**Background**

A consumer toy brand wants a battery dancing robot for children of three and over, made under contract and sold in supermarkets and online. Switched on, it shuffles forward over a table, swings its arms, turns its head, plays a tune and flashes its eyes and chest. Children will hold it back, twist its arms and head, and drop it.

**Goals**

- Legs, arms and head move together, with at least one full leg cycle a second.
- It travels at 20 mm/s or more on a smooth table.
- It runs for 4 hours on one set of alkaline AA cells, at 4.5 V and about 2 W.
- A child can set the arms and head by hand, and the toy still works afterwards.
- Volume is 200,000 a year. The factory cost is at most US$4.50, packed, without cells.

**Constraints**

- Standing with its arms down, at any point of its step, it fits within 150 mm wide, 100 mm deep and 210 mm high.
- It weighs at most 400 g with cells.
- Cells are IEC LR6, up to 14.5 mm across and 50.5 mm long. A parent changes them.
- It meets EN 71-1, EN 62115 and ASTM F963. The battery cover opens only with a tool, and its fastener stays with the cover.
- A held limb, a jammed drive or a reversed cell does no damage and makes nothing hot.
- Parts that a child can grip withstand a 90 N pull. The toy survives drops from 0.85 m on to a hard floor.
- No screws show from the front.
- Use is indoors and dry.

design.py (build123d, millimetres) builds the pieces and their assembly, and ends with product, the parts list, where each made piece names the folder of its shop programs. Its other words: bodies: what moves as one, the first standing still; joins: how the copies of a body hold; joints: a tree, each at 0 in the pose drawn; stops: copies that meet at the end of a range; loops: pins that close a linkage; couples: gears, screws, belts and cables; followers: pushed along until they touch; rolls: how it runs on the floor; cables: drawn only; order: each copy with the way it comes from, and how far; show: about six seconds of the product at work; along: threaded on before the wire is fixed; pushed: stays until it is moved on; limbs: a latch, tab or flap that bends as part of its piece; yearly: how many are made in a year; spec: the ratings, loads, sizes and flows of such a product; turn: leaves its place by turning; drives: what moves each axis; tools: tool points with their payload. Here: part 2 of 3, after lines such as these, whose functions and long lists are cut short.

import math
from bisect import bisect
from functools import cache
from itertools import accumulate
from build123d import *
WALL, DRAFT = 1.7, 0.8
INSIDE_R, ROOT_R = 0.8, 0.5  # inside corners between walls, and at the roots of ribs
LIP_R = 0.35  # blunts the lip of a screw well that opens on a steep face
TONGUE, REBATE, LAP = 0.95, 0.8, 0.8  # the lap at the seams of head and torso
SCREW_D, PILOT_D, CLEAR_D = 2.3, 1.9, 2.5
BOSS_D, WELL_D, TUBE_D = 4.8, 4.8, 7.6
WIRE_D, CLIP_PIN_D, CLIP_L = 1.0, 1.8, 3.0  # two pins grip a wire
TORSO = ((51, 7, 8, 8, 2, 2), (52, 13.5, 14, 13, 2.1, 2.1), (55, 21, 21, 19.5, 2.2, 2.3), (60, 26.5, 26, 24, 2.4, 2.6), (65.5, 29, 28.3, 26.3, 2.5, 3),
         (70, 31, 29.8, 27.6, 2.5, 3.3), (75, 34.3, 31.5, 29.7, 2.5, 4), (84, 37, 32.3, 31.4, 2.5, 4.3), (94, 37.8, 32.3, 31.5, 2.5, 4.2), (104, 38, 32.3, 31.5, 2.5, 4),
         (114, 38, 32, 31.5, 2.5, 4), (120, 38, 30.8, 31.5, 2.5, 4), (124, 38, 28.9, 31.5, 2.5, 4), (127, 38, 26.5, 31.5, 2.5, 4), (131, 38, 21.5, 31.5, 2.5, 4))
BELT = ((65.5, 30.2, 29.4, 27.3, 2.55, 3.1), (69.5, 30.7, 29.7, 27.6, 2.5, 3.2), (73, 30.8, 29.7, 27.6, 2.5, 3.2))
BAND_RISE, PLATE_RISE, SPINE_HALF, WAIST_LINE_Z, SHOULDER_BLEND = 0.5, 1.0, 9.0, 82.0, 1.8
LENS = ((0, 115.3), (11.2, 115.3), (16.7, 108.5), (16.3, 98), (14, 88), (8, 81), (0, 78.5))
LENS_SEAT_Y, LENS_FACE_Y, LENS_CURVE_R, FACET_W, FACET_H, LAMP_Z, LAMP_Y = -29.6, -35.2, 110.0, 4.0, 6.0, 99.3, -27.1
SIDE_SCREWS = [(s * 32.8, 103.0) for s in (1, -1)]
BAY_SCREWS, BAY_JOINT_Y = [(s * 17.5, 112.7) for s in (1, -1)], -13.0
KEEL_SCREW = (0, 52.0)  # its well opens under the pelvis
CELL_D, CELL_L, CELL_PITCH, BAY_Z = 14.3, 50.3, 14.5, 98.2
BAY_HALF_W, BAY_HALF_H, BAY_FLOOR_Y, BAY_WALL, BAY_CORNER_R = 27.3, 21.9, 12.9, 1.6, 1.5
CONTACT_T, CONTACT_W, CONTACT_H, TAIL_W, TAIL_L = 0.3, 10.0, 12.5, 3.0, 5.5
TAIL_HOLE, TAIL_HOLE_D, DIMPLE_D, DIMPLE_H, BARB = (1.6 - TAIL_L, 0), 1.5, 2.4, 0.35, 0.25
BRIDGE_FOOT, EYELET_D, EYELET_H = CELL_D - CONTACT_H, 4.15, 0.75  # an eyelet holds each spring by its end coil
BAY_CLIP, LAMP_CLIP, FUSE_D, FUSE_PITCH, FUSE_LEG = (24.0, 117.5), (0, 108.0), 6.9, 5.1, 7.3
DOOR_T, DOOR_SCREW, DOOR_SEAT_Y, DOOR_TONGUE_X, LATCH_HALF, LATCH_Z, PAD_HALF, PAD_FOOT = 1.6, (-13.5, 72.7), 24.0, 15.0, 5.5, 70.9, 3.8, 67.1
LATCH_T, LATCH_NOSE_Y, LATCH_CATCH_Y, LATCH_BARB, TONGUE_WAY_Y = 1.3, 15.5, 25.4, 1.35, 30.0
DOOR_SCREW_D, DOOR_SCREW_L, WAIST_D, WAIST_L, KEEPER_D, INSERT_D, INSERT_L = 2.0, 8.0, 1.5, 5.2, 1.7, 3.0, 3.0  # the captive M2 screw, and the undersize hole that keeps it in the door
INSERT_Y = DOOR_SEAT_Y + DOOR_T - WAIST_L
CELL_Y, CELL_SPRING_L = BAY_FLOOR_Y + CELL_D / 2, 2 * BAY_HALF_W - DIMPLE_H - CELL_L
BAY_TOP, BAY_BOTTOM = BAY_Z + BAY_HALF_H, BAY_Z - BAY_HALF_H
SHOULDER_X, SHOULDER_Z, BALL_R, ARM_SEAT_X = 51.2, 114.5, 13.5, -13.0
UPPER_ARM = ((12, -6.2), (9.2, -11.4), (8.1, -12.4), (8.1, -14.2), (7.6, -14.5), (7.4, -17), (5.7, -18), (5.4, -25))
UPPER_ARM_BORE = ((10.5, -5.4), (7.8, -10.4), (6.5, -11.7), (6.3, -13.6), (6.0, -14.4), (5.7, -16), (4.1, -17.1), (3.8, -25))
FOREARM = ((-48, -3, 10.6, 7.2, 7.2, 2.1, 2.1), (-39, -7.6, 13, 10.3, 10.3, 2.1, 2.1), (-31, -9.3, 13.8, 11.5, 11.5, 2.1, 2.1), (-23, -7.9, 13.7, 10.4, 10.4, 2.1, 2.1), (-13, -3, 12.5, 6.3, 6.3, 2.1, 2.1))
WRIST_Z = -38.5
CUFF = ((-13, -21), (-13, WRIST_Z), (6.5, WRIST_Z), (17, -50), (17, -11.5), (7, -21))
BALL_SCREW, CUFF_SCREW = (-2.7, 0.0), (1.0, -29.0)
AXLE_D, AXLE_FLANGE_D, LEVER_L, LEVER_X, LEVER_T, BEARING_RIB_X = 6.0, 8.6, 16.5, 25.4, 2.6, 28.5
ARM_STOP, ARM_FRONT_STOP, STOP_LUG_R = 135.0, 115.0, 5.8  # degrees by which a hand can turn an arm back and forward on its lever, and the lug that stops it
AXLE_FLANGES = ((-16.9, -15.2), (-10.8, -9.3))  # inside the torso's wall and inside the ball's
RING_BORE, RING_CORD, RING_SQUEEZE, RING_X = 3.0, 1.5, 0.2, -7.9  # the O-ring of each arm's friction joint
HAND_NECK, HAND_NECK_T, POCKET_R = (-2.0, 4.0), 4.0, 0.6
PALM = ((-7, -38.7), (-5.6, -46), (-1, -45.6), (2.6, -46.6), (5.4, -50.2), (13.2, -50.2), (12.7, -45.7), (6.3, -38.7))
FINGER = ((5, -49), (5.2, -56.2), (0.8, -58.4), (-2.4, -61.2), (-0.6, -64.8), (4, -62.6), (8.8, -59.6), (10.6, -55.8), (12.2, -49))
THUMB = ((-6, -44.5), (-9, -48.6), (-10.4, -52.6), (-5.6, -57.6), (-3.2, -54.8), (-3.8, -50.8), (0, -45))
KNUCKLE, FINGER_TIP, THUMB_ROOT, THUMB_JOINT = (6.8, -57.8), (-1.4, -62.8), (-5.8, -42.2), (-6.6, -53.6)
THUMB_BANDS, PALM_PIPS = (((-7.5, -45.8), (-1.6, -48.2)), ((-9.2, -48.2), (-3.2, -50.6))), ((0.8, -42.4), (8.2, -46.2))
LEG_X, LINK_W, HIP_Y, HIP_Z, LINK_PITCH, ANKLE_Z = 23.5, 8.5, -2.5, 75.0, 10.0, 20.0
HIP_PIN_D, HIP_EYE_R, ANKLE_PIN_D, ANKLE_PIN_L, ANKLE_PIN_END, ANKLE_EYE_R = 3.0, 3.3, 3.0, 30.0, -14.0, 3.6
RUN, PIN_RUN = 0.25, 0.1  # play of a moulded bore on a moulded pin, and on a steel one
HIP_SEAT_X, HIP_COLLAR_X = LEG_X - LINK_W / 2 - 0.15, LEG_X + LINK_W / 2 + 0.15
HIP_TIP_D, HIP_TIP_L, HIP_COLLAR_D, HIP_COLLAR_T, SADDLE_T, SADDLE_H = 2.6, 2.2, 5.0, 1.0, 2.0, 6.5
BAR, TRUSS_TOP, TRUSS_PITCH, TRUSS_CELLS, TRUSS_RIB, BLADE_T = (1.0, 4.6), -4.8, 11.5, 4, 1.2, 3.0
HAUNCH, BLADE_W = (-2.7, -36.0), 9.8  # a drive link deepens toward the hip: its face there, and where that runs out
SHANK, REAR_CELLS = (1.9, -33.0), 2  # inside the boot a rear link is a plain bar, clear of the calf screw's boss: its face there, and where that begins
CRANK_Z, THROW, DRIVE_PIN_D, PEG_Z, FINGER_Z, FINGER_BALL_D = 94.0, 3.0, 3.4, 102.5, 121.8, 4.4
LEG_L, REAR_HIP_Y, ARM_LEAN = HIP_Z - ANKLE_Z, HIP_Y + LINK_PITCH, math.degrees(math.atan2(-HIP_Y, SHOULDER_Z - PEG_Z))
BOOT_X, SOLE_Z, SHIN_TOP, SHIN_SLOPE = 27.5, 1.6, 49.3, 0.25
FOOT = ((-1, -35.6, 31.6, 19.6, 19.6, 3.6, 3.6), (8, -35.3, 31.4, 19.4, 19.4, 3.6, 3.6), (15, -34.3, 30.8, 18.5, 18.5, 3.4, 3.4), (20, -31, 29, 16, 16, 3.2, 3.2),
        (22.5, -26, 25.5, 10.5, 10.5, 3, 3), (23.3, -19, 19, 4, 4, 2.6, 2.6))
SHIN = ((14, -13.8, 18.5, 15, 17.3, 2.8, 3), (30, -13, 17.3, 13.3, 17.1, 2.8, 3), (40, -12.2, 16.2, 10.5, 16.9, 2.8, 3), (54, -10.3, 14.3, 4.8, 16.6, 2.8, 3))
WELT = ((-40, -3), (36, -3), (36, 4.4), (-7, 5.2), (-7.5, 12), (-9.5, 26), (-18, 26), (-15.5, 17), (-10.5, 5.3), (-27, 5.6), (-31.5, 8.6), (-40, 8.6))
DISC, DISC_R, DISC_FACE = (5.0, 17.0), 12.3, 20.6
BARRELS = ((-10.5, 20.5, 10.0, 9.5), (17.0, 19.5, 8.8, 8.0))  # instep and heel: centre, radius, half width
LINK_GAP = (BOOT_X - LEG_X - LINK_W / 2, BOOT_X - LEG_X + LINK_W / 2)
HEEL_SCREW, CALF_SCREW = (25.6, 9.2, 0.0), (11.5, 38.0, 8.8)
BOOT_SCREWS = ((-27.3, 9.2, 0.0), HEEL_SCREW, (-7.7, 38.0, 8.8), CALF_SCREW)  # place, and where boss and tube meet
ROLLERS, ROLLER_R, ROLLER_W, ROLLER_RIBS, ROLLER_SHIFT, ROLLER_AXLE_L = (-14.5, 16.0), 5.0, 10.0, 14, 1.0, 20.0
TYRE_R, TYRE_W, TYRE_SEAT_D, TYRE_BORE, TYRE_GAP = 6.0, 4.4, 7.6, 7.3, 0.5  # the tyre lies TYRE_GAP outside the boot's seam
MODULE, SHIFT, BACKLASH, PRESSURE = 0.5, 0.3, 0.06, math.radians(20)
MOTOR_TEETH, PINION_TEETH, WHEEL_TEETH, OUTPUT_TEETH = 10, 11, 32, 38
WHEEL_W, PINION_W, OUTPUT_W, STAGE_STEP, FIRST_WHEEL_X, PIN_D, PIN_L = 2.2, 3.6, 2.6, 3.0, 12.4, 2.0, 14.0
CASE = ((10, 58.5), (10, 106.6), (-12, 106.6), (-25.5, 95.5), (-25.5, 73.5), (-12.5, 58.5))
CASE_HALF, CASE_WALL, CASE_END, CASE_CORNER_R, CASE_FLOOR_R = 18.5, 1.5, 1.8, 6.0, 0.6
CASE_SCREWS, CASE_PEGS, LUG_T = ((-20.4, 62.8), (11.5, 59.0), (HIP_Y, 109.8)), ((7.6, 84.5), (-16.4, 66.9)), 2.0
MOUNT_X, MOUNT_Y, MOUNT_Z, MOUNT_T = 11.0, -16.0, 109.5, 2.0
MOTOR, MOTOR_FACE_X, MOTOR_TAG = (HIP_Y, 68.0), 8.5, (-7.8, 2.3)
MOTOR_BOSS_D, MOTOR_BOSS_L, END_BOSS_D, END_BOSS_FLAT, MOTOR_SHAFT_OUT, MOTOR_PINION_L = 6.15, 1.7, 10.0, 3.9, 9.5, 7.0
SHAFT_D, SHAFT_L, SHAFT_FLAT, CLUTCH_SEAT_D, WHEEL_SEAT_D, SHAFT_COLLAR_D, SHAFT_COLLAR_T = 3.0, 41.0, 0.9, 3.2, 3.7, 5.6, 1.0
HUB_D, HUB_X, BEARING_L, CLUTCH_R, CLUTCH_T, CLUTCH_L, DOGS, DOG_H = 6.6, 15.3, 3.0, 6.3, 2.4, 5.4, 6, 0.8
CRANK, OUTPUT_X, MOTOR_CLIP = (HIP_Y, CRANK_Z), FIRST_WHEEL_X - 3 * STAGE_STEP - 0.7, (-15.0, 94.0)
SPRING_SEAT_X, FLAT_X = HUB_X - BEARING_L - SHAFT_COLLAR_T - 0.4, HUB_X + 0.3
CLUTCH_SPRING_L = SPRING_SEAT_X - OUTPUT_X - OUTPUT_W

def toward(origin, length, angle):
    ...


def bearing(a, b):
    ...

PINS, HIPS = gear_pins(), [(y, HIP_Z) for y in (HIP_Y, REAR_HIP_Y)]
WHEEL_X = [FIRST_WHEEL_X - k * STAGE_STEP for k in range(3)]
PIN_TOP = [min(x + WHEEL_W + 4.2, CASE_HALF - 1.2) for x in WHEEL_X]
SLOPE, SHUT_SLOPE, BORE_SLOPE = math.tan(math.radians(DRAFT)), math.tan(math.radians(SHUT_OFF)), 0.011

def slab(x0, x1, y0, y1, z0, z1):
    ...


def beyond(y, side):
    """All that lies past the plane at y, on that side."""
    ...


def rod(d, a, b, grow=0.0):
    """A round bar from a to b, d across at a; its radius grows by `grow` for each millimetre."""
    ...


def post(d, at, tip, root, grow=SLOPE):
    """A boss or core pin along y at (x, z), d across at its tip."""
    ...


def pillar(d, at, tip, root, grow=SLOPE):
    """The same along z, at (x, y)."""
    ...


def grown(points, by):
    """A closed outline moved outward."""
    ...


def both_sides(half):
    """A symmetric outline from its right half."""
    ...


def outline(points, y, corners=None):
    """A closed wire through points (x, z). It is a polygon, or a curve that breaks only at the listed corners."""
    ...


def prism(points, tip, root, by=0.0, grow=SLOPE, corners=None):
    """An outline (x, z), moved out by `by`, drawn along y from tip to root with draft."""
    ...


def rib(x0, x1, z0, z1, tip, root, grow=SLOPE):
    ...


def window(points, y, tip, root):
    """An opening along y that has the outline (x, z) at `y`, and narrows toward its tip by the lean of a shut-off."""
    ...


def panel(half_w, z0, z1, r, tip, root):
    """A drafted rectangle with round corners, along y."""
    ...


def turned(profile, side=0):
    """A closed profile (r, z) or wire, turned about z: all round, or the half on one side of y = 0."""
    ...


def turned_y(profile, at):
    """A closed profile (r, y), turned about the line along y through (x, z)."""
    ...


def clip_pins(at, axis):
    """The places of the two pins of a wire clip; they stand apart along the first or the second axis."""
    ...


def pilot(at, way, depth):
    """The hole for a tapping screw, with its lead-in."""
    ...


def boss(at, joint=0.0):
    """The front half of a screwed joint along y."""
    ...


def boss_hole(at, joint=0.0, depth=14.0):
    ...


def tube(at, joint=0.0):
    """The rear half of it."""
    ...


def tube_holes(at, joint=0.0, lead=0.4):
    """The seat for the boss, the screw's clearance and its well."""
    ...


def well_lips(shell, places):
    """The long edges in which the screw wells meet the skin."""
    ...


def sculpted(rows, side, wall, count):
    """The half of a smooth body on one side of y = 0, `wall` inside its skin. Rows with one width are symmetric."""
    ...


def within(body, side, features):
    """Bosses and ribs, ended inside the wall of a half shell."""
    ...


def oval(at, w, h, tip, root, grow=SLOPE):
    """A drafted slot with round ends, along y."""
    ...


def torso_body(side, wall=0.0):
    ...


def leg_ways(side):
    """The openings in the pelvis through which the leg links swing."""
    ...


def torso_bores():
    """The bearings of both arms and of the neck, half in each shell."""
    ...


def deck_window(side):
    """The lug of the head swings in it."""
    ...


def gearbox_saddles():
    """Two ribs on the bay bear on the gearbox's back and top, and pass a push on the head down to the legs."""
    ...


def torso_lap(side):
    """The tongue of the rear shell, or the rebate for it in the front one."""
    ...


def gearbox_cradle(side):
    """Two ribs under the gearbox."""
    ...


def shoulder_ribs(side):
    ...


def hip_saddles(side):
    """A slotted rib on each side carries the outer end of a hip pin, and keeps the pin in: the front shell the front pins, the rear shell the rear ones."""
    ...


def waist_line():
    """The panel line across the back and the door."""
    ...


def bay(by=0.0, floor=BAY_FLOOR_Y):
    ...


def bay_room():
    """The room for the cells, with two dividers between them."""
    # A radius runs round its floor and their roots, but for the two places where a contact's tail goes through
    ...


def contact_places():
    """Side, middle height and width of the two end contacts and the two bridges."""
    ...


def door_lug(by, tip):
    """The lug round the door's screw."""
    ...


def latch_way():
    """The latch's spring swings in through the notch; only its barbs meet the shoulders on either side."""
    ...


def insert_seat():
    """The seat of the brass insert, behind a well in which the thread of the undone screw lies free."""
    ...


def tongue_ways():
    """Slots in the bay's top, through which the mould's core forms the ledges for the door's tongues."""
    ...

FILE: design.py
@cache
def make_torso_rear():
    with BuildPart() as shell:
        add(torso_body(1))
        add(sculpted(BELT, 1, 0.0, 3))
        add(sculpted(TORSO, 1, -0.7, 24) & rib(-SPINE_HALF, SPINE_HALF, 53.5, BAY_BOTTOM + 0.5, 36, 8))
        add(beyond(0, 1), mode=Mode.INTERSECT)
        add(waist_line(), mode=Mode.SUBTRACT)
        add(torso_lap(1))
        add(torso_body(1, WALL), mode=Mode.SUBTRACT)
        # The battery bay, with ways for the door's tongues and latch; screw pads and ribs
        tub = bay(BAY_WALL, BAY_FLOOR_Y - BAY_WALL).cut(*tongue_ways())
        pads = [rib(math.copysign(BEARING_RIB_X + 0.2, x), math.copysign(40, x), z - TUBE_D / 2, z + TUBE_D / 2, 0, 30) for x, z in SIDE_SCREWS]
        add(within(torso_body(1, TONGUE), 1, [tub, *pads, *(post(TUBE_D, at, BAY_JOINT_Y, BAY_FLOOR_Y - 0.5) for at in BAY_SCREWS), tube(KEEL_SCREW),
                                              post(INSERT_D + 3.9, DOOR_SCREW, INSERT_Y - INSERT_L - 2.8, 30), post(10.4, DOOR_SCREW, DOOR_SEAT_Y - 1.5, 36),
                                              rib(-LATCH_HALF - 1.5, LATCH_HALF + 1.5, LATCH_Z - 3, LATCH_Z + 1, LATCH_CATCH_Y, 36), *shoulder_ribs(1), *gearbox_cradle(1), *hip_saddles(1)]))
        clips = [post(CLIP_PIN_D, at, BAY_FLOOR_Y - BAY_WALL - CLIP_L, BAY_FLOOR_Y - 1) for s in (1, -1) for at in clip_pins((s * BAY_CLIP[0], BAY_CLIP[1]), 1)]
        add([*gearbox_saddles(), *clips])
        add([bay_room(), door_lug(0.2, DOOR_SEAT_Y), latch_way()], mode=Mode.SUBTRACT)
        # The slots of the contacts, whose ribs carry the door
        lips = [rib(s * (BAY_HALF_W - 1.0), s * (BAY_HALF_W + 1), BAY_Z + s * a, BAY_Z + s * b, 33, BAY_FLOOR_Y - 0.5, 0.009) for s in (1, -1)
                for a, b in ((CELL_PITCH + 4.2, BAY_HALF_H + 1), (4.2, CELL_PITCH - 4.2), (-BAY_HALF_H - 1, -CELL_PITCH - 4.2))]
        add([lip & torso_body(1, DOOR_T + 0.05) for lip in lips])
        add([rib(s * (BAY_HALF_W - 0.1), s * (BAY_HALF_W + CONTACT_T), z - w / 2, z + w / 2, BAY_FLOOR_Y + BRIDGE_FOOT * (w > CONTACT_W), 36, 0.009)
             for s, z, w in contact_places()], mode=Mode.SUBTRACT)
        add([slab(s * (BAY_HALF_W - 0.7), s * (BAY_HALF_W + CONTACT_T), 10, BAY_FLOOR_Y, z - TAIL_W / 2 - 0.2, z + TAIL_W / 2 + 0.2) for s, z, w in contact_places()[:2]], mode=Mode.SUBTRACT)
        add([*map(tube_holes, SIDE_SCREWS), tube_holes(KEEL_SCREW), *(tube_holes(at, BAY_JOINT_Y) & beyond(BAY_FLOOR_Y + 1, -1) for at in BAY_SCREWS), insert_seat()], mode=Mode.SUBTRACT)
        add([*leg_ways(1), *torso_bores(), deck_window(1)], mode=Mode.SUBTRACT)
        fillet(well_lips(shell, SIDE_SCREWS), LIP_R)
    return shell.part


def latch_plan():
    """The latch's spring, seen from above."""
    # From its barbs it narrows toward its nose by the lean of a shut-off
    start = LATCH_CATCH_Y - 0.5
    half = ((PAD_HALF, 60), (PAD_HALF, start), (PAD_HALF - (start - 10) * SHUT_SLOPE, 10))
    return Solid.extrude(Face(Wire.make_polygon([(x, y, PAD_FOOT - 2) for x, y in both_sides(half)])), (0, 0, 20))


@cache
def make_battery_door():
    skin, under, top, bottom = sculpted(TORSO, 1, 0.0, 24), sculpted(TORSO, 1, WALL + 0.15, 24), BAY_TOP - 0.05, BAY_BOTTOM + 0.05
    with BuildPart() as door:
        # Its top edge lies close under the shell, so that the latch can't be lifted off its shoulders
        add(panel(BAY_HALF_W - 0.1, bottom + 0.1, top + 0.1, BAY_CORNER_R, 33, 20) & skin)
        add(sculpted(TORSO, 1, DOOR_T, 24), mode=Mode.SUBTRACT)
        add(waist_line(), mode=Mode.SUBTRACT)
        # Two tongues go under the shell at the top
        for s in (1, -1):
            x = s * DOOR_TONGUE_X
            add([slab(x - 2.5, x + 2.5, 27.9, 30.2, top - 2, top + 0.08), slab(x - 2.4, x + 2.4, 27.9, 33, top - 1, top + 1.6) & under])
        add(door_lug(0.0, DOOR_SEAT_Y) & skin)
        # The latch is a U-shaped spring behind a finger pad; about 3 N lift the barb at each side by 1.2
        nose, crook, catch, tip, leg = LATCH_NOSE_Y, LATCH_NOSE_Y + LATCH_T, LATCH_CATCH_Y - 0.15, LATCH_Z - LATCH_BARB, LATCH_Z + 0.3 + LATCH_T
        with BuildSketch(Plane.YZ):
            Polygon((29.3, bottom + 1.4), (27.4, bottom + 1.3), (25, bottom - 0.05), (nose, bottom - 0.2), (nose, leg - LATCH_T + 0.15), (22, leg - LATCH_T), (catch - 0.6, tip), (27.6, tip - 0.1),
                    (27.6, leg), (crook, leg + 0.15), (crook, bottom - 0.2 - LATCH_T), (29.3, bottom - LATCH_T), align=None)
        add(extrude(amount=PAD_HALF + 1, both=True, mode=Mode.PRIVATE) & latch_plan())
        with BuildSketch(Plane.YZ):
            Polygon((21, leg), (21, leg - 0.65), (catch - 0.6, tip), (catch, tip - 0.02), (catch, leg - 0.06), align=None)
        extrude(amount=LATCH_HALF - 0.2, both=True)
        add(rib(0.05 - PAD_HALF, PAD_HALF - 0.05, PAD_FOOT, leg - 0.1, 28.8, 27.2))
        add([post(KEEPER_D, DOOR_SCREW, 20, 30, 0), post(WELL_D, DOOR_SCREW, DOOR_SEAT_Y + DOOR_T, 36)], mode=Mode.SUBTRACT)
    return door.part


@cache
def make_chest_lens():
    """A shield with a bevelled rim and a curved face; diamond facets stand on its inside."""
    rim, ceiling, middle = LENS_FACE_Y + 2.6, LENS_FACE_Y + 1.9, (LENS[0][1] + LENS[-1][1]) / 2
    points = both_sides(LENS)[1:]
    corners = (0, 1, len(points) - 2, len(points) - 1)
    ring = lambda y, by: outline(grown(points, by), y, corners)
    with BuildPart() as lens:
        add(Solid.make_loft([ring(LENS_SEAT_Y - 0.02, 0.05), ring(rim, 0), ring(LENS_FACE_Y - 0.3, -2.6)], ruled=True))
        add(pillar(2 * LENS_CURVE_R, (0, LENS_FACE_Y + LENS_CURVE_R), 60, 130, 0), mode=Mode.INTERSECT)
        add(Solid.make_loft([ring(LENS_SEAT_Y + 1, -1.4), ring(rim + 0.6, -1.5), ring(ceiling, -3)], ruled=True), mode=Mode.SUBTRACT)
        spots = [(i * FACET_W / 2, middle + j * FACET_H / 2) for i in range(-6, 7) for j in range(-5, 6) if (i + j) % 2 == 0]
        facets = [(x, z) for x, z in spots if (x / 11.5) ** 4 + (abs(z - middle - 2) / (13.5 if z < middle else 11)) ** (2 if z < middle else 4) < 1 and math.hypot(x, z - LAMP_Z) > 3]
        w, h = FACET_W / 2 - 0.1, FACET_H / 2 - 0.15
        add([Solid.make_loft([outline(((x - w, z), (x, z - h), (x + w, z), (x, z + h)), ceiling), Vertex(x, ceiling + 0.6, z)], ruled=True) for x, z in facets])
    return lens.part


def contact_outline(cells):
    """A contact in the flat: x runs out of the bay. Its barbs bite into the slot's ends. One cell's contact has a tail for its wire; a bridge goes in either way up."""
    edge, middle = (CONTACT_W + (cells - 1) * CELL_PITCH) / 2 - 0.15, CELL_D / 2
    if cells == 1:
        half = [(-TAIL_L, TAIL_W / 2 - 0.5), (-TAIL_L + 0.5, TAIL_W / 2), (0, TAIL_W / 2), (0, edge - 0.45), (0.5, edge), (2.6, edge), (3.5, edge + 0.15 + BARB), (3.7, edge)]
    else:
        half = [(BRIDGE_FOOT, edge - 0.6), (BRIDGE_FOOT + 0.6, edge), (middle - 0.6, edge), (middle, edge + 0.15 + BARB), (middle + 0.6, edge)]
    half += [(CONTACT_H - 0.6, edge), (CONTACT_H, edge - 0.6)]
    return [*((x, -y) for x, y in half), *reversed(half)]


def pole_places(poles):
    """Where each cell's pole meets the contact."""
    return [(pole, (CELL_D / 2, (k - (len(poles) - 1) / 2) * CELL_PITCH)) for k, pole in enumerate(poles)]


def contact_hole(cells):
    """The die's pilot hole: in the tail, where it takes the wire, or between the poles."""
    return TAIL_HOLE if cells == 1 else (CELL_D / 2, 0)


def contact_plate(poles):
    """A dimple reaches the shortest plus pole past the ribs, which keep a reversed cell off. At a minus pole, an eyelet is crimped into the spring's end coil."""
    with BuildPart() as contact:
        with BuildSketch():
            Polygon(*contact_outline(len(poles)), align=None)
            with Locations(contact_hole(len(poles))):
                Circle(TAIL_HOLE_D / 2, mode=Mode.SUBTRACT)
        extrude(amount=CONTACT_T)
        for pole, at in pole_places(poles):
            if pole == "+":
                add(pillar(DIMPLE_D, at, CONTACT_T + DIMPLE_H, CONTACT_T, 1))
                add(pillar(DIMPLE_D, at, DIMPLE_H, 0, 1), mode=Mode.SUBTRACT)
            else:
                add(pillar(EYELET_D, at, CONTACT_T + EYELET_H, 0, 0))
                add(pillar(EYELET_D - CONTACT_T, at, 2, -1, 0), mode=Mode.SUBTRACT)
    return contact.part


def make_end_contact():
    return contact_plate("+")


def make_minus_contact():
    return contact_plate("-")


def make_bridge_contact():
    return contact_plate("-+")


# Springs: wire, outer diameter, active coils, free length, fitted length
CELL_SPRING, CLUTCH_SPRING = (0.45, 5.0, 3, 8.0, CELL_SPRING_L), (0.5, 5.2, 5, 10.6, CLUTCH_SPRING_L)


def coil(wire, outer, turns, free, fitted):
    with BuildPart() as spring:
        with BuildSketch():
            Circle(outer / 2)
            Circle(outer / 2 - wire, mode=Mode.SUBTRACT)
        extrude(amount=fitted)
    return spring.part


def make_cell_spring():
    return coil(*CELL_SPRING)


def make_clutch_spring():
    return coil(*CLUTCH_SPRING)


# ---------------------------------------------------------------- Arms

def upper_arm(side, wall):
    """The shoulder ball and the stepped neck below it."""
    k, top = wall / WALL, BALL_R - wall
    steps = [Vector(r + (u - r) * k, 0, z + (v - z) * k) for (r, z), (u, v) in zip(UPPER_ARM, UPPER_ARM_BORE)]
    steps[0] = steps[0].normalized() * top
    rest = [*steps, Vector(0, 0, steps[-1].Z), Vector(0, 0, top)]
    return turned(Wire([Edge.make_three_point_arc((0, 0, top), (top, 0, 0), steps[0]), *(Edge.make_line(a, b) for a, b in zip(rest, rest[1:]))]), side)


@cache
def arm_body(side, wall=0.0):
    forearm = sculpted(FOREARM, side, wall, 8) & prism(CUFF, 0, side * 14, -wall, -0.02)
    return upper_arm(side, wall) + forearm


def arm_notches(side):
    """The seats of the lever's axle and of the hand's neck, half in each shell."""
    return [rod(AXLE_D + RUN, (-30, 0, 0), (-10.5, 0, 0)), slab(HAND_NECK[0] - 0.05, HAND_NECK[1] + 0.05, -side, side * (HAND_NECK_T / 2 + 0.05), -70, WRIST_Z + WALL + 0.5)]


def arm_half(side):
    with BuildPart() as half:
        add(arm_body(side))
        # A short collar faces the torso, and bears on it when the arm is pulled sideways
        with BuildSketch(Plane.XZ):
            Polygon((-14, 0), (-7, 0), (-7, 10.6), (-14, 7), align=None)
        revolve(axis=Axis.X, revolution_arc=-side * 180)
        add(rib(-20, ARM_SEAT_X, -12, 12, 0, side * 15), mode=Mode.SUBTRACT)
        add(arm_body(side, WALL), mode=Mode.SUBTRACT)
        # The lever leans forward, so a ramp in the rear half stops its lug sooner, and keeps the raised hand off the ear of the turning head
        (near, far), r = AXLE_FLANGES[1], AXLE_FLANGE_D / 2
        ramp = slab(-20, 0, -15, 15, r + 0.05, 15).rotate(Axis.X, ARM_FRONT_STOP - ARM_STOP)
        # The upper screw closes this seat on the O-ring, so the arm can be set by hand and slips at about 50 N mm
        pocket = rib(near - 0.1, far + 0.1, -r, r, side * 9, -side) - ramp
        seat = rib(ARM_SEAT_X, RING_X + 1.7, -STOP_LUG_R - 1.7, r + 1.4, 0, side * 15).cut(pocket, rod(RING_BORE + 2 * RING_CORD * (1 - RING_SQUEEZE), (-20, 0, 0), (0, 0, 0)))
        screws = (BALL_SCREW, CUFF_SCREW)
        add(within(arm_body(side, WALL / 2), side, [seat, *map(tube if side > 0 else boss, screws)]))
        add([tube_holes(at) if side > 0 else boss_hole(at, 0, depth) for at, depth in zip(screws, (12.5, 11))], mode=Mode.SUBTRACT)
        # The lever's lug swings in this pocket, until its flank lies against the flat ceiling or the ramp
        add((rib(near - 0.1, far + 0.1, -9, r - 0.04, side * (STOP_LUG_R + 0.4), -side) & rod(2 * STOP_LUG_R + 0.6, (-20, 0, 0), (0, 0, 0))) - ramp, mode=Mode.SUBTRACT)
        add(arm_notches(side), mode=Mode.SUBTRACT)
    return half.part


@cache
def make_left_arm_front():
    return arm_half(-1)


@cache
def make_left_arm_rear():
    return arm_half(1)


def make_right_arm_front():
    return mirror(make_left_arm_front(), Plane.YZ)


def make_right_arm_rear():
    return mirror(make_left_arm_rear(), Plane.YZ)


def hand_pockets(by=0.0):
    # Palm, fingers and thumb are cored from behind, with a radius in every corner
    pockets = ((((-1.6, -40.2), (-1.6, -44.1), (3.4, -45.2), (6.2, -48.7), (11.4, -48.7), (11.2, -46.3), (5.6, -40.2)), -5.6),
               (((6.6, -51), (6.7, -54.4), (9.2, -54.4), (10.2, -51)), -5.2), (((3.4, -58.7), (1.2, -60), (2.2, -61.8), (4.3, -60.6)), -5.2),
               (((-5.4, -46.9), (-7.6, -49.4), (-7.9, -50.5), (-5.2, -50.2), (-2.9, -46.9)), -2.9))
    pins = [post(d + 2 * by, at, floor - by, 12) for d, at, floor in ((3.2, KNUCKLE, -6.4), (2.2, FINGER_TIP, -5.8), (3.0, THUMB_ROOT, -7.2), (2.6, THUMB_JOINT, -3.6))]
    rooms = [prism(points, floor - by, 12, by) for points, floor in pockets]
    return [*(room.fillet(POCKET_R, room.edges().filter_by_position(Axis.Y, -10, 10)) for room in rooms),
            *(pin.fillet(POCKET_R, [pin.edges().sort_by(Axis.Y)[0]]) for pin in pins)]


@cache
def make_left_hand():
    with BuildPart() as hand:
        # Palm, three fingers side by side, of which the middle one stands out, and the thumb
        for points, by, half in ((PALM, 0, 7.8), (FINGER, -0.2, 7.0), (FINGER, 0.4, 2.4), (THUMB, 0, 4.5)):
            add([prism(points, 0, s * half, by, -0.035) for s in (1, -1)])
        for at, d, half in ((KNUCKLE, 6.4, 7.9), (FINGER_TIP, 5.2, 7.4), (THUMB_ROOT, 6.2, 8.8), (THUMB_JOINT, 5.4, 5.2)):
            add([turned_y([(0, 0), (d / 2, 0), (d / 2 - 0.2, s * (half - 0.5)), (d / 2 - 0.7, s * half), (0, s * half)], at) for s in (1, -1)])
        # Two bands round the thumb, and pips on palm and knuckles
        for (x0, z0), (x1, z1) in THUMB_BANDS:
            add([prism(((x0, z0), (x1, z1), (x1 - 0.4, z1 - 1), (x0 - 0.4, z0 - 1)), 0, s * 4.9, 0, -0.035) for s in (1, -1)])
        for at, d, face in (*((at, 3.4, 7.8) for at in PALM_PIPS), (KNUCKLE, 2.6, 7.9), (FINGER_TIP, 2.0, 7.4), (THUMB_JOINT, 2.2, 5.2)):
            add(post(d, at, -face - 0.35, 0.2 - face, 0.3))
        # A T-shaped neck is trapped in the wrist
        a, b, top = *HAND_NECK, WRIST_Z + WALL + 0.15
        with BuildSketch(Plane.XZ):
            Polygon((a, WRIST_Z - 1), (b, WRIST_Z - 1), (b, top), (b + 2, top), (b + 2, top + 2), (a - 2, top + 2), (a - 2, top), (a, top), align=None)
        extrude(amount=HAND_NECK_T / 2, both=True)
        add(hand_pockets(), mode=Mode.SUBTRACT)
    return hand.part


def make_right_hand():
    return mirror(make_left_hand(), Plane.YZ)


@cache
def make_arm_lever():
    """Axle and fork in one. The fork straddles the peg of the leg link, two flanges keep the arm on, and the spigot carries the O-ring."""
    inner, r, (near, far) = LEVER_X - SHOULDER_X, AXLE_FLANGE_D / 2, AXLE_FLANGES[1]
    gap, crotch = (DRIVE_PIN_D + RUN) / 2, PEG_Z - SHOULDER_Z + 0.6
    with BuildPart() as lever:
        for d, (start, end) in ((AXLE_FLANGE_D, (inner, inner + LEVER_T)), (AXLE_D, (inner, near)), *((AXLE_FLANGE_D, flange) for flange in AXLE_FLANGES), (RING_BORE, (far, RING_X + 1.1))):
            with BuildSketch(Plane.YZ.offset(start)):
                Circle(d / 2)
            extrude(amount=end - start)
        chamfer(lever.edges().group_by(Axis.X)[-1], 0.3)
        with BuildSketch():
            with Locations((inner + LEVER_T / 2, 0)):
                Rectangle(LEVER_T, AXLE_FLANGE_D)
        extrude(amount=-LEVER_L, taper=0.55)
        with BuildSketch(Plane.YZ.offset(inner - 1)):
            Polygon(*both_sides(((gap + 0.8, -LEVER_L - 0.1), (gap + 0.05, 0.8 - LEVER_L), (gap, crotch))), align=None)
            with Locations((0, crotch)):
                Circle(gap)
        extrude(amount=LEVER_T + 2, mode=Mode.SUBTRACT)
        # The outer flange is drawn out to a lug, whose flanks stop the arm
        flank = toward((0, 0), r, 90 - ARM_STOP)
        with BuildSketch(Plane.YZ.offset(near)):
            Polygon(*both_sides(((flank[0] - (STOP_LUG_R + flank[1]) * flank[1] / -flank[0], -STOP_LUG_R), flank)), align=None)
        extrude(amount=far - near, dir=(1, 0, 0))
        add([oval(((inner + LEVER_T + near) / 2, 0), near - inner - LEVER_T - 0.4, 2, s * 0.8, s * 5).rotate(Axis.X, 90) for s in (1, -1)], mode=Mode.SUBTRACT)
    return lever.part


# ---------------------------------------------------------------- Legs

def truss_pockets(floor, cells):
    """Four triangles in each cell leave the crossed ribs on the link's face."""
    w, h, pockets = LINK_W / 2 - TRUSS_RIB, (TRUSS_PITCH - TRUSS_RIB) / 2, []
    du, dv = (TRUSS_RIB / 2 * math.hypot(w, h) / side for side in (h, w))
    for k in range(cells):
        y = TRUSS_TOP - (k + 0.5) * TRUSS_PITCH
        for s in (1, -1):
            for corners in (((s * du, 0), (s * w, h - dv), (s * w, dv - h)), ((0, s * dv), (w - du, s * h), (du - w, s * h))):
                pockets.append(Solid.extrude(Face(Wire.make_polygon([(floor, y + v, u) for u, v in corners])), (-6, 0, 0)))
    return pockets


def leg_link(blade, finger):
    """A link about its hip pivot: x runs toward its fellow, y up, z along the pins. A drive link has a blade, whose peg stands to the left (1) or the right (-1)."""
    slot, peg = (CRANK_Z - THROW - HIP_Z - 0.3, CRANK_Z + THROW - HIP_Z + 0.3), PEG_Z - HIP_Z
    with BuildPart() as link:
        for y, r in ((0, HIP_EYE_R), (-LEG_L, ANKLE_EYE_R)):
            with BuildSketch():
                with Locations((0, y)):
                    Circle(r)
            extrude(amount=LINK_W / 2, both=True, taper=1.2)
        with BuildSketch():
            face = ((HAUNCH[0], 0), (BAR[0], HAUNCH[1])) if blade else ((BAR[0], 0), (BAR[0], TRUSS_TOP - REAR_CELLS * TRUSS_PITCH), SHANK)
            Polygon(*face, (face[-1][0], -LEG_L), (BAR[1], -LEG_L), (BAR[1], 0), align=None)
        extrude(amount=LINK_W / 2, both=True, taper=DRAFT)
        add(truss_pockets(BAR[0] + 0.7, TRUSS_CELLS) if blade else truss_pockets(BAR[0] + 1.4, REAR_CELLS), mode=Mode.SUBTRACT)
        if blade:
            # The crank pin runs in the slot, and the peg above it rocks the arm's fork
            with BuildSketch():
                with Locations((0, peg / 2)):
                    SlotCenterToCenter(peg, BLADE_W - 2, rotation=90)
                if finger:
                    Rectangle(3.2, FINGER_Z - HIP_Z - 1.6, align=(Align.CENTER, Align.MIN))
                with Locations((0, sum(slot) / 2)):
                    SlotCenterToCenter(slot[1] - slot[0], BLADE_W, rotation=90)
                    SlotCenterToCenter(slot[1] - slot[0], DRIVE_PIN_D + RUN, rotation=90, mode=Mode.SUBTRACT)
            extrude(amount=BLADE_T / 2, both=True)
            r, end = DRIVE_PIN_D / 2, LEVER_X + LEVER_T - LEG_X - 0.1
            add(turned([(0, 0), (r, 0), (r, blade * (end - 0.3)), (r - 0.3, blade * end), (0, blade * end)]).moved(Location((0, peg))))
        if finger:
            # The ball rides in the fork of the neck
            with Locations((0, FINGER_Z - HIP_Z)):
                Sphere(FINGER_BALL_D / 2)
        for y, d in ((0, HIP_PIN_D), (-LEG_L, ANKLE_PIN_D)):
            add(eye_bore((0, y), d + PIN_RUN), mode=Mode.SUBTRACT)
    return link.part


def eye_bore(at, d):
    r, h = d / 2, LINK_W / 2
    half = [(r + h * BORE_SLOPE, h - 0.3), (r + 0.45, h + 0.1), (0, h + 0.1)]
    return turned([(r, 0), *half, *((u, -v) for u, v in reversed(half))]).moved(Location(at))


def make_left_drive_link():
    return leg_link(1, True)


def make_right_drive_link():
    return leg_link(-1, False)


def make_rear_link():
    return leg_link(0, False)


def hip_pin_profile():
    """Half the section of a hip pin; z runs out from the middle of the robot."""
    r, tip, start, back = HIP_PIN_D / 2, HIP_TIP_D / 2, HIP_SEAT_X - HIP_TIP_L, HIP_COLLAR_X + HIP_COLLAR_T
    return [(0, start), (tip - 0.3, start), (tip, start + 0.3), (tip, HIP_SEAT_X), (r - 0.05, HIP_SEAT_X), (r, HIP_SEAT_X + 0.15), (r, HIP_COLLAR_X), (HIP_COLLAR_D / 2, HIP_COLLAR_X),
            (HIP_COLLAR_D / 2, back - 0.3), (HIP_COLLAR_D / 2 - 0.3, back), (r, back), (r, back + SADDLE_T - 0.2), (r - 0.2, back + SADDLE_T), (0, back + SADDLE_T)]


@cache
def make_hip_pin():
    """Its knurled tip is pressed into the gearbox, its collar keeps the link on, and its outer end lies in a saddle of the torso."""
    # The knurl stands 0.1 a side above the tip and isn't drawn
    with BuildPart() as pin:
        with BuildSketch(Plane.XZ):
            Polygon(*hip_pin_profile(), align=None)
        revolve(axis=Axis.Z)
    return pin.part


@cache
def boot_body(side, wall=0.0):
    """Foot, shin, ankle disc and the barrels on instep and heel. Side 1 is the inner half."""
    r, face = DISC_R - wall, DISC_FACE - wall
    dome = [(r - 0.5, face), (9.6, face), (9.3, face - 0.4), (7.4, face - 0.4), (7.1, face + 0.3), (5.6, face + 1.1), (3, face + 1.6), (0, face + 1.75)] if not wall else [(7, face - 0.3), (0, face + 1.2)]
    disc = turned_y([(0, -side), (r + 1.7, -side), (r, side * (face - 0.5)), *((u, side * v) for u, v in dome)], DISC)
    if wall == WALL:
        disc = disc.fillet(INSIDE_R, [edge for edge in disc.edges().filter_by(GeomType.CIRCLE) if abs(edge.radius - r) < 0.01])
    barrels = [turned_y([(0, -side), (size - wall, -side), (size - wall - 0.5, side * (half - 3.2 - wall / 2)), (size - 2.8 - wall / 2, side * (half - wall)), (0, side * (half - wall))], (x, z))
               for x, z, size, half in BARRELS]
    body = sculpted(FOOT, side, wall, 13).fuse(sculpted(SHIN, side, wall, 5)).fuse(disc).fuse(*barrels)
    body &= boot_limits(side, wall)
    if wall == WALL:
        # A radius runs round the inside of the sole, as of the disc
        return body.fillet(INSIDE_R, [max(body.faces().sort_by(Axis.Z)[0].edges(), key=lambda edge: edge.length)])
    return body


def boot_limits(side, wall):
    """Between the sole and the top of the shin, which falls toward the other leg."""
    fall, low, high = SHIN_SLOPE if side > 0 else 0.03, SOLE_Z + wall, SHIN_TOP - wall
    return Solid.extrude(Face(Wire.make_polygon([(-50, 0, low), (-50, side * 30, low + 30 * SLOPE), (-50, side * 30, high - 30 * fall), (-50, 0, high)])), (100, 0, 0))


def boot_notches(side):
    """The slot for the leg links and the windows of the rollers, half in each shell."""
    middle, reach = HIP_Y + LINK_PITCH / 2, LINK_GAP[1] + 0.45 if side > 0 else LINK_GAP[0] - 0.45
    half = ROLLER_R - 0.2 if side > 0 else TYRE_R - 0.1
    windows = [rib(x - half - ROLLER_SHIFT, x + half, -20, SOLE_Z + WALL + 0.3, side * (ROLLER_W / 2 + 0.4), -side, SHUT_SLOPE) for x in ROLLERS]
    front, back, low = middle - 11.2, middle + 10.2, SHIN_TOP - 7.5
    return [window(((front, low), (back, low), (back, 80), (front, 80)), 0, reach, -side), *windows]


def boss_ways():
    """Room in the inner half for the bosses that reach across from the outer one."""
    return [post(BOSS_D + 0.35, (x, z), joint + 0.2, -1) for x, z, joint in BOOT_SCREWS if joint]


def axle_slot(x, side):
    return oval((x - ROLLER_SHIFT / 2, TYRE_R - 0.05), PIN_D + ROLLER_SHIFT + 0.02, PIN_D + 0.14, side * (ROLLER_AXLE_L / 2 + 0.2), 0, BORE_SLOPE)

def boot_half(side):
    ankles, cheek = [(HIP_Y + k * LINK_PITCH, ANKLE_Z) for k in (0, 1)], side * (ROLLER_W / 2 + 0.25)
    with BuildPart() as half:
        add(boot_body(side))
        # Welt, toe bumper and strap stand proud; so do a shield on the shin and a strip down the calf
        add((sculpted(FOOT, side, -0.45, 13) & prism(WELT, side * 25, -side)) & boot_limits(side, 0.0))
        for x0, x1, arch in ((-20, -4, ((-2, 24), (10.5, 24), (10.8, 33), (8.6, 40), (4.5, 43.8), (-2, 44.8))), (8, 25, ((-2, 24), (8.5, 24), (8, 33), (5, 37), (4.6, 46), (-2, 46.5)))):
            shape = Wire.make_polygon([(x0, side * u * (1 if side > 0 else 0.8), z) for u, z in arch])
            add((sculpted(SHIN, side, -0.35, 5) & Solid.extrude(Face(shape), (x1 - x0, 0, 0))) & beyond(0, side))
        add(boot_body(side, WALL), mode=Mode.SUBTRACT)
        # Bearings of the rollers; in the inner half, the fixed tooth that each ratchet runs against on the back stroke
        floor, inside = SOLE_Z + 1, []
        for x in ROLLERS:
            tooth = x - ROLLER_R - 0.45
            inside.append(rib(x - ROLLER_SHIFT - 2.2, x + 2.2, floor, TYRE_R + 2.2, cheek, side * 25))
            if side > 0:
                inside.append(prism(((tooth - 2.2, floor), (tooth - 1, floor), (tooth - 1, TYRE_R - 0.45), (tooth, TYRE_R - 0.1), (tooth, TYRE_R + 0.1), (tooth - 1, TYRE_R + 0.45),
                                     (tooth - 2.2, TYRE_R + 0.45)), 0, 25))
        # Each ankle pin lies in a socket of either half
        face, end = LINK_GAP[side > 0] + side * 0.15, ANKLE_PIN_END + ANKLE_PIN_L * (side > 0) + side * 0.15
        inside += [post(ANKLE_PIN_D + 2.7, at, face, side * 25) for at in ankles]
        holes = [hole for at in ankles for hole in (post(ANKLE_PIN_D + 0.02, at, end, face - side, BORE_SLOPE), post(ANKLE_PIN_D - 0.8, at, side * 18.3, face))]
        if side > 0:
            inside += [*(tube((x, z), joint) for x, z, joint in BOOT_SCREWS), rib(HEEL_SCREW[0], 35, HEEL_SCREW[1] - 2.2, HEEL_SCREW[1] + 2.2, 0, 25)]
            holes += [*(tube_holes((x, z), joint, 0.02 if joint else 0.4) for x, z, joint in BOOT_SCREWS), *boss_ways()]
        else:
            # A web joins the boss of the calf screw to the wall
            inside += [*(boss((x, z), joint) for x, z, joint in BOOT_SCREWS), rib(CALF_SCREW[0], 25, CALF_SCREW[1] - 1.6, CALF_SCREW[1] + 1.6, 0, -25)]
            holes += [boss_hole((x, z), joint, 14) for x, z, joint in BOOT_SCREWS]
        add(within(boot_body(side, WALL / 2), side, inside))
        add([*holes, *(axle_slot(x, side) for x in ROLLERS), *(oval((x - ROLLER_SHIFT / 2, TYRE_R - 0.05), ROLLER_SHIFT + 1.8, 1.2, side * 16, side * 3) for x in ROLLERS)], mode=Mode.SUBTRACT)
        add(boot_notches(side), mode=Mode.SUBTRACT)
    return half.part


@cache
def make_left_boot_inner():
    return boot_half(1)


@cache
def make_left_boot_outer():
    return boot_half(-1)


def make_right_boot_inner():
    return mirror(make_left_boot_inner(), Plane.XZ)


def make_right_boot_outer():
    return mirror(make_left_boot_outer(), Plane.XZ)


@cache
def make_roller():
    # A ratchet, which stays clear of the floor, beside the seat of the tyre
    end, seat = ROLLER_W / 2, TYRE_SEAT_D / 2
    with BuildPart() as roller:
        with BuildSketch(Plane.XY.offset(-TYRE_GAP)):
            Circle(ROLLER_R - 0.75)
            with PolarLocations(ROLLER_R - 0.5, ROLLER_RIBS, start_angle=90):
                Trapezoid(1.1, 1, 75, rotation=-90)
        extrude(amount=end + TYRE_GAP)
        add(turned([(0, 0), (seat, 0), (seat, 0.4 - end), (seat - 0.4, -end), (0, -end)]))
        add(turned([(2.15, 1), (3.15, 1), (3.22, end + 0.5), (2.08, end + 0.5)]), mode=Mode.SUBTRACT)
        add([pillar(PIN_D + 0.12, (0, 0), end, -end, 0), lead_in(PIN_D + 0.12, -end, 1)], mode=Mode.SUBTRACT)
    return roller.part


@cache
def make_tyre():
    # A plain soft ring, stretched 4 % on to the roller
    with BuildPart() as tyre:
        with BuildSketch():
            Circle(TYRE_R)
            Circle(TYRE_BORE / 2, mode=Mode.SUBTRACT)
        extrude(amount=-TYRE_W)
        fillet([edge for edge in tyre.edges().filter_by(GeomType.CIRCLE) if edge.radius > TYRE_R - 0.1], 0.6)
    return tyre.part


# ---------------------------------------------------------------- Gearbox

def gear_outline(teeth, shift):
    """Involute teeth, the first of them on +x."""
    pitch = MODULE * teeth / 2
    base, tip, root = pitch * math.cos(PRESSURE), pitch + MODULE * (1 + shift), pitch - MODULE * (1.25 - shift)
    involute = lambda a: math.tan(a) - a
    half = (MODULE * (math.pi / 2 + 2 * shift * math.tan(PRESSURE)) - BACKLASH) / (2 * pitch) + involute(PRESSURE)
    low = max(base, root)
    tip -= 0.1 * (teeth == MOTOR_TEETH)
    flank = [(r, half - involute(math.acos(base / r))) for r in (low + (tip - low) * f for f in (0, 0.25, 0.6, 1))]
    spot = lambda r, a: Vector(r * math.cos(a), r * math.sin(a))
    edges, step = [], 2 * math.pi / teeth
    for k in range(teeth):
        up, down = ([spot(r, k * step + s * a) for r, a in flank] for s in (-1, 1))
        feet = spot(root, k * step + flank[0][1]), spot(root, (k + 1) * step - flank[0][1])
        edges += [Edge.make_spline(up), Edge.make_line(up[-1], down[-1]), Edge.make_spline(down[::-1]), Edge.make_line(*feet)]
        if low > root:
            edges += [Edge.make_line(down[0], feet[0]), Edge.make_line(feet[1], spot(low, (k + 1) * step - flank[0][1]))]
    return Face(Wire(edges))


def lead_in(d, z, way):
    """The chamfer at the mouth of a bore along z."""
    return pillar(d + 0.6, (0, 0), z - way * 0.05, z + way * 0.35, -1)


@cache
def make_motor_pinion():
    """It is 0.04 tight on the motor's plain shaft, and is pressed on flush with its end."""
    with BuildPart() as pinion:
        extrude(gear_outline(MOTOR_TEETH, SHIFT), amount=MOTOR_PINION_L, dir=(0, 0, 1))
        with BuildSketch():
            Circle((PIN_D - 0.04) / 2)
        extrude(amount=MOTOR_PINION_L, mode=Mode.SUBTRACT)
        add(pillar(PIN_D + 0.4, (0, 0), -0.05, 0.3, -0.8), mode=Mode.SUBTRACT)
    return pinion.part


@cache
def make_compound_wheel():
    with BuildPart() as wheel:
        extrude(gear_outline(WHEEL_TEETH, -SHIFT), amount=WHEEL_W, dir=(0, 0, 1))
        extrude(gear_outline(PINION_TEETH, SHIFT), amount=PINION_W, dir=(0, 0, -1))
        with BuildSketch():
            Circle(PIN_D / 2 + 0.05)
        extrude(amount=PINION_W + 1, both=True, mode=Mode.SUBTRACT)
        add(lead_in(PIN_D + 0.1, WHEEL_W, -1), mode=Mode.SUBTRACT)
    return wheel.part


def dogs(play):
    """The clutch's teeth, which hang from z = 0. Their flanks of 45 degrees begin to lift the output wheel against its spring at 55 N mm, and let go at 63."""
    top, foot = 0.5 + DOG_H + play, 0.5 + play
    ridge = Solid.extrude(Face(Wire.make_polygon([(3.5 - 4 * play, y, z) for y, z in ((-top, 0), (-foot, -DOG_H), (foot, -DOG_H), (top, 0))])), (CLUTCH_R - 3.7 + 20 * play, 0, 0))
    return [ridge.rotate(Axis.Z, 360 * k / DOGS) for k in range(DOGS)]


@cache
def make_output_wheel():
    with BuildPart() as wheel:
        extrude(gear_outline(OUTPUT_TEETH, -SHIFT), amount=OUTPUT_W, dir=(0, 0, 1))
        add(dogs(0))
        with BuildSketch():
            Circle(WHEEL_SEAT_D / 2 + 0.06)
        extrude(amount=OUTPUT_W, mode=Mode.SUBTRACT)
        add(lead_in(WHEEL_SEAT_D, OUTPUT_W, -1), mode=Mode.SUBTRACT)
    return wheel.part


@cache
def make_clutch():
    """It is pressed on the shaft's knurl up to the shoulder, and so keeps output wheel and spring on. The spring holds the wheel's teeth in these grooves."""
    with BuildPart() as clutch:
        with BuildSketch():
            Circle(CLUTCH_R)
        extrude(amount=-CLUTCH_T)
        with BuildSketch(Plane.XY.offset(-CLUTCH_T)):
            Circle(CLUTCH_SEAT_D)
        extrude(amount=CLUTCH_T - CLUTCH_L, taper=1)
        add(dogs(0.03), mode=Mode.SUBTRACT)
        with BuildSketch():
            Circle((CLUTCH_SEAT_D - 0.04) / 2)
        extrude(amount=-CLUTCH_L, mode=Mode.SUBTRACT)
        add(pillar(CLUTCH_SEAT_D + 0.3, (0, 0), 0.05, -0.3, -0.6), mode=Mode.SUBTRACT)
    return clutch.part


def shaft_profile():
    """Half the crank shaft's section: journal, the seats of clutch and output wheel, the collar on which the spring stands, and the other journal."""
    r, end, clutch, back = SHAFT_D / 2, SHAFT_L / 2, OUTPUT_X - CLUTCH_L, SPRING_SEAT_X + SHAFT_COLLAR_T
    return [(0, -end), (r - 0.3, -end), (r, 0.3 - end), (r, clutch), (CLUTCH_SEAT_D / 2, clutch + 0.3), (CLUTCH_SEAT_D / 2, OUTPUT_X), (WHEEL_SEAT_D / 2, OUTPUT_X), (WHEEL_SEAT_D / 2, SPRING_SEAT_X),
            (SHAFT_COLLAR_D / 2, SPRING_SEAT_X), (SHAFT_COLLAR_D / 2, back), (r, back), (r, end - 0.3), (r - 0.3, end), (0, end)]


@cache
def make_crank_shaft():
    # The knurl under the clutch stands 0.1 a side above its seat and isn't drawn
    with BuildPart() as shaft:
        with BuildSketch(Plane.XZ):
            Polygon(*shaft_profile(), align=None)
        revolve(axis=Axis.Z)
        # Both flats lie on one side, which sets the two like cranks half a turn apart
        add([slab(-2, 2, SHAFT_FLAT, 2, s * FLAT_X, s * SHAFT_L) for s in (1, -1)], mode=Mode.SUBTRACT)
    return shaft.part


@cache
def make_crank():
    """z runs out from the middle of the robot, and the pin stands on +x."""
    web, face = CASE_HALF + 0.2, LEG_X - BLADE_T / 2 - 0.4
    with BuildPart() as crank:
        with BuildSketch(Plane.XY.offset(face)):
            Circle(THROW + DRIVE_PIN_D / 2 + 0.8)
        extrude(amount=web - face, taper=1)
        with BuildSketch(Plane.XY.offset(web)):
            Circle(HUB_D / 2)
        extrude(amount=HUB_X - web, taper=0.6)
        with BuildSketch(Plane.XY.offset(face)):
            with Locations((THROW, 0)):
                Circle(DRIVE_PIN_D / 2)
        extrude(amount=BLADE_T + 0.2)
        chamfer(crank.edges().group_by(Axis.Z)[-1], 0.3)
        # The D-shaped bore goes on the shaft one way only, and is pressed on until the shaft's end meets its floor
        with BuildSketch(Plane.XY.offset(HUB_X)):
            Circle((SHAFT_D - 0.04) / 2)
            with Locations((0, SHAFT_FLAT - 0.02)):
                Rectangle(SHAFT_D, 1, align=(Align.CENTER, Align.MIN), mode=Mode.SUBTRACT)
        extrude(amount=SHAFT_L / 2 - HUB_X, mode=Mode.SUBTRACT)
        add(pillar(SHAFT_D + 0.8, (0, 0), HUB_X - 0.05, FLAT_X + 0.1, -0.9), mode=Mode.SUBTRACT)
    return crank.part


def case_body(side, wall=0.0, rounded=True):
    with BuildPart() as body:
        with BuildSketch() as plan:
            Polygon(*grown(CASE, -wall), align=None)
            fillet(plan.vertices(), CASE_CORNER_R - wall)
        extrude(amount=CASE_HALF - wall * CASE_END / CASE_WALL, dir=(0, 0, side), taper=DRAFT)
        if rounded:
            fillet(body.faces().sort_by(Axis.Z)[-1 if side > 0 else 0].edges(), CASE_FLOOR_R + CASE_WALL - wall)
    return body.part


def pinion_window():
    return pillar(MOTOR_BOSS_D + 0.8, MOTOR, MOTOR_FACE_X + MOTOR_BOSS_L + 0.1, 25, SHUT_SLOPE)


def case_half(side):
    """Side 1 is the left half, which takes the gears first."""
    floor, recess = side * (CASE_HALF - CASE_END / 2), side * (HUB_X - 0.2)
    mouth = SPRING_SEAT_X + SHAFT_COLLAR_T + 0.2 if side > 0 else OUTPUT_X - CLUTCH_L - 0.2
    with BuildPart() as case:
        add([case_body(side), *(pillar(HIP_PIN_D + 3, at, side * HIP_SEAT_X, 0) for at in HIPS)])
        # Lugs for the case screws, and the ear by which the gearbox is screwed into the torso
        for at in CASE_SCREWS:
            inward = toward(at, 3.6, bearing(at, (HIP_Y, HIP_Z if at[1] < HIP_Z else CRANK_Z)) + (at[0] < -10) * 6)
            with BuildSketch():
                SlotCenterPoint(((at[0] + inward[0]) / 2, (at[1] + inward[1]) / 2), at, BOSS_D + 0.3)
            extrude(amount=7.5 if side > 0 else -LUG_T, taper=DRAFT)
        with BuildSketch():
            with Locations((MOUNT_Y - 0.1, MOUNT_Z + 3.5)):
                Rectangle(MOUNT_T + 0.2, 11.5, align=(Align.MIN, Align.MAX))
        extrude(amount=side * (MOUNT_X + 2.8), taper=0.55)
        with BuildSketch(Plane.YZ.offset(MOUNT_Y - 1)):
            with Locations((MOUNT_Z, side * (MOUNT_X + 3))):
                SlotCenterToCenter(6, CLEAR_D, rotation=90)
        extrude(amount=MOUNT_T + 2, mode=Mode.SUBTRACT)
        # The floor's radius stops short of the rear hip pin's hole
        add([case_body(side, CASE_WALL), case_body(side, CASE_WALL, False) & pillar(HIP_TIP_D + 2, HIPS[1], 0, floor, 0)], mode=Mode.SUBTRACT)
        # The crank shaft runs in a bearing whose mouth also stops it endwise; the crank's hub lies in a recess outside. Posts of the gear pins, seats of the hip pins
        add([pillar(HUB_D + 3.6, CRANK, recess - side * CASE_WALL, floor), pillar(SHAFT_D + 3, CRANK, mouth, floor)])
        roots = [edge for edge in case.edges(Select.LAST).filter_by(GeomType.CIRCLE) if abs(abs(edge.arc_center.Z) - (CASE_HALF - CASE_END)) < 0.01]
        fillet([edge for edge in roots if edge.is_closed], CASE_FLOOR_R)
        ends = [x + WHEEL_W + 0.2 if side > 0 else x - PINION_W - 0.2 for x in WHEEL_X]
        add([pillar(3.9, at, end, floor, 0.01) for at, end in zip(PINS, ends)])
        holes = [pillar(HUB_D + 0.6, CRANK, recess, side * 20), pillar(SHAFT_D + PIN_RUN, CRANK, recess, mouth, BORE_SLOPE), lead_in(SHAFT_D + 0.4, mouth, side).moved(Location(CRANK))]
        for at in HIPS:
            holes += [pillar(HIP_TIP_D - 0.04, at, side * (CASE_HALF - CASE_END), side * 20, 0), pillar(HIP_TIP_D + 0.2, at, side * (HIP_SEAT_X + 0.05), side * (HIP_SEAT_X - 0.3), -0.5)]
        for at, end, top in zip(PINS, ends, PIN_TOP):
            holes.append(pillar(PIN_D + 0.02, at, top + 0.1 if side > 0 else top - PIN_L - 0.1, end, BORE_SLOPE) + lead_in(PIN_D + 0.1, end, side).moved(Location(at)))
        if side > 0:
            # A horseshoe, open toward the first wheel, holds the motor's front boss in a plain seat; the pinion runs in the window behind it
            add(pillar(MOTOR_BOSS_D + 3.6, MOTOR, MOTOR_FACE_X + 0.05, floor, SHUT_SLOPE) - slab(-20, 20, MOTOR[1] + 1.8, 90, 0, 20))
            holes += [pillar(MOTOR_BOSS_D + 0.05, MOTOR, MOTOR_FACE_X, 15, 0), lead_in(MOTOR_BOSS_D, MOTOR_FACE_X + 0.05, 1).moved(Location(MOTOR)), pinion_window(),
                      *(pilot((*at, 0), (0, 0, 1), 8) for at in CASE_SCREWS)]
        else:
            # A clip for the motor's wires; the flat of its seat keeps the motor from turning
            add([pillar(CLIP_PIN_D, at, -CASE_HALF - CLIP_L, floor) for at in clip_pins(MOTOR_CLIP, 0)])
            holes += [pillar(END_BOSS_D + 0.05, MOTOR, -15, -20, 0) - slab(-20, 20, MOTOR[1] + END_BOSS_FLAT + 0.03, 90, -30, 0),
                      slab(MOTOR[0] - 9.6, MOTOR[0], MOTOR[1] - 3.3, MOTOR[1] + 3.3, -15, -20), *(pillar(CLEAR_D, at, 1, -3, 0) for at in CASE_SCREWS)]
        add(holes, mode=Mode.SUBTRACT)
        # Two pegs of the left half locate the right one
        for at in CASE_PEGS:
            add(pillar(3.8, at, 0, floor) & case_body(side, 0.5))
            add(pillar(1.8, at, -2, 1, 0.04) if side > 0 else pillar(2.08, at, 1, -8, -BORE_SLOPE), mode=Mode.ADD if side > 0 else Mode.SUBTRACT)
    return case.part


def make_left_case():
    return case_half(1)


def make_right_case():
    return case_half(-1)


# ---------------------------------------------------------------- Bought parts

def cross_screw(profile):
    """A screw with a cross recess; z = 0 is the face that bears."""
    width, top = max(r for r, z in profile), profile[-1][1]
    with BuildPart() as screw:
        with BuildSketch(Plane.XZ):
            Polygon(*profile, align=None)
        revolve(axis=Axis.Z)
        with BuildSketch(Plane.XY.offset(top)):
            Rectangle(width + 0.1, 0.55)
            Rectangle(0.55, width + 0.1)
        extrude(amount=0.8 - top, mode=Mode.SUBTRACT)
    return screw.part


def tapping_screw(length):
    r = SCREW_D / 2
    return cross_screw([(0, -length), (0.25, -length), (r, 1.84 - length), (r, 0), (2.2, 0), (2.2, 1.1), (1.45, 1.9), (0, 1.9)])


def make_door_screw():
    """A captive screw: it is driven once through the door's undersize hole, where its waist then slides. Undone, its thread lies free between insert and door."""
    r, waist, end = DOOR_SCREW_D / 2, WAIST_D / 2, -DOOR_SCREW_L
    return cross_screw([(0, end), (waist, end), (r, end + 0.25), (r, -WAIST_L), (waist, -WAIST_L), (waist, 0), (2, 0), (2, 0.7), (1.2, 1.6), (0, 1.6)])


def make_door_insert():
    with BuildPart() as insert:
        with BuildSketch():
            Circle(INSERT_D / 2)
            Circle(DOOR_SCREW_D / 2, mode=Mode.SUBTRACT)
        extrude(amount=-INSERT_L)
    return insert.part


def dowel(d, length):
    with BuildPart() as pin:
        Cylinder(d / 2, length, align=(Align.CENTER, Align.CENTER, Align.MIN))
        chamfer(pin.edges().filter_by(GeomType.CIRCLE), d / 10)
    return pin.part


def make_motor():
    """Size 130: 20 across, 15 over the flats, 25 long; z = 0 is its front face."""
    with BuildPart() as motor:
        with BuildSketch():
            Circle(10)
            Rectangle(20, 15, mode=Mode.INTERSECT)
        extrude(amount=-25)
        add([pillar(END_BOSS_D, (0, 0), -27, -25, 0) - slab(-6, 6, END_BOSS_FLAT, 6, -28, -24), pillar(MOTOR_BOSS_D, (0, 0), 0, MOTOR_BOSS_L, 0)])
        with BuildSketch(Plane.XY.offset(-25)):
            with Locations(*[(MOTOR_TAG[0], s * MOTOR_TAG[1]) for s in (1, -1)]):
                Rectangle(2, 0.4)
        extrude(amount=-4.2)
        add(pillar(PIN_D + 0.06, (0, 0), -22, 2, 0), mode=Mode.SUBTRACT)
    return motor.part


def make_ring():
    with BuildPart() as ring:
        Torus((RING_BORE + RING_CORD) / 2, RING_CORD / 2)
    return ring.part


def make_fuse():
    """A resettable fuse: a disc with two legs along -y."""
    with BuildPart() as fuse:
        Cylinder(FUSE_D / 2, 3)
        fillet(fuse.edges().filter_by(GeomType.CIRCLE), 1)
        add([slab(s * FUSE_PITCH / 2 - 0.25, s * FUSE_PITCH / 2 + 0.25, -FUSE_LEG, 0, -0.25, 0.25) for s in (1, -1)])
    return fuse.part


def make_motor_shaft():
    with BuildPart() as shaft:
        with Locations((0, 0, -21.9)):
            Cylinder(PIN_D / 2, 21.9 + MOTOR_SHAFT_OUT, align=(Align.CENTER, Align.CENTER, Align.MIN))
    return shaft.part


def make_capacitor():
    """A disc whose two legs lie against the motor's tags."""
    with BuildPart() as disc:
        Cylinder(2.6, 1.8)
        fillet(disc.edges().filter_by(GeomType.CIRCLE), 0.6)
        add([slab(0, 4.8, s * (MOTOR_TAG[1] - 0.7), s * (MOTOR_TAG[1] - 0.2), -0.25, 0.25) for s in (1, -1)])
    return disc.part
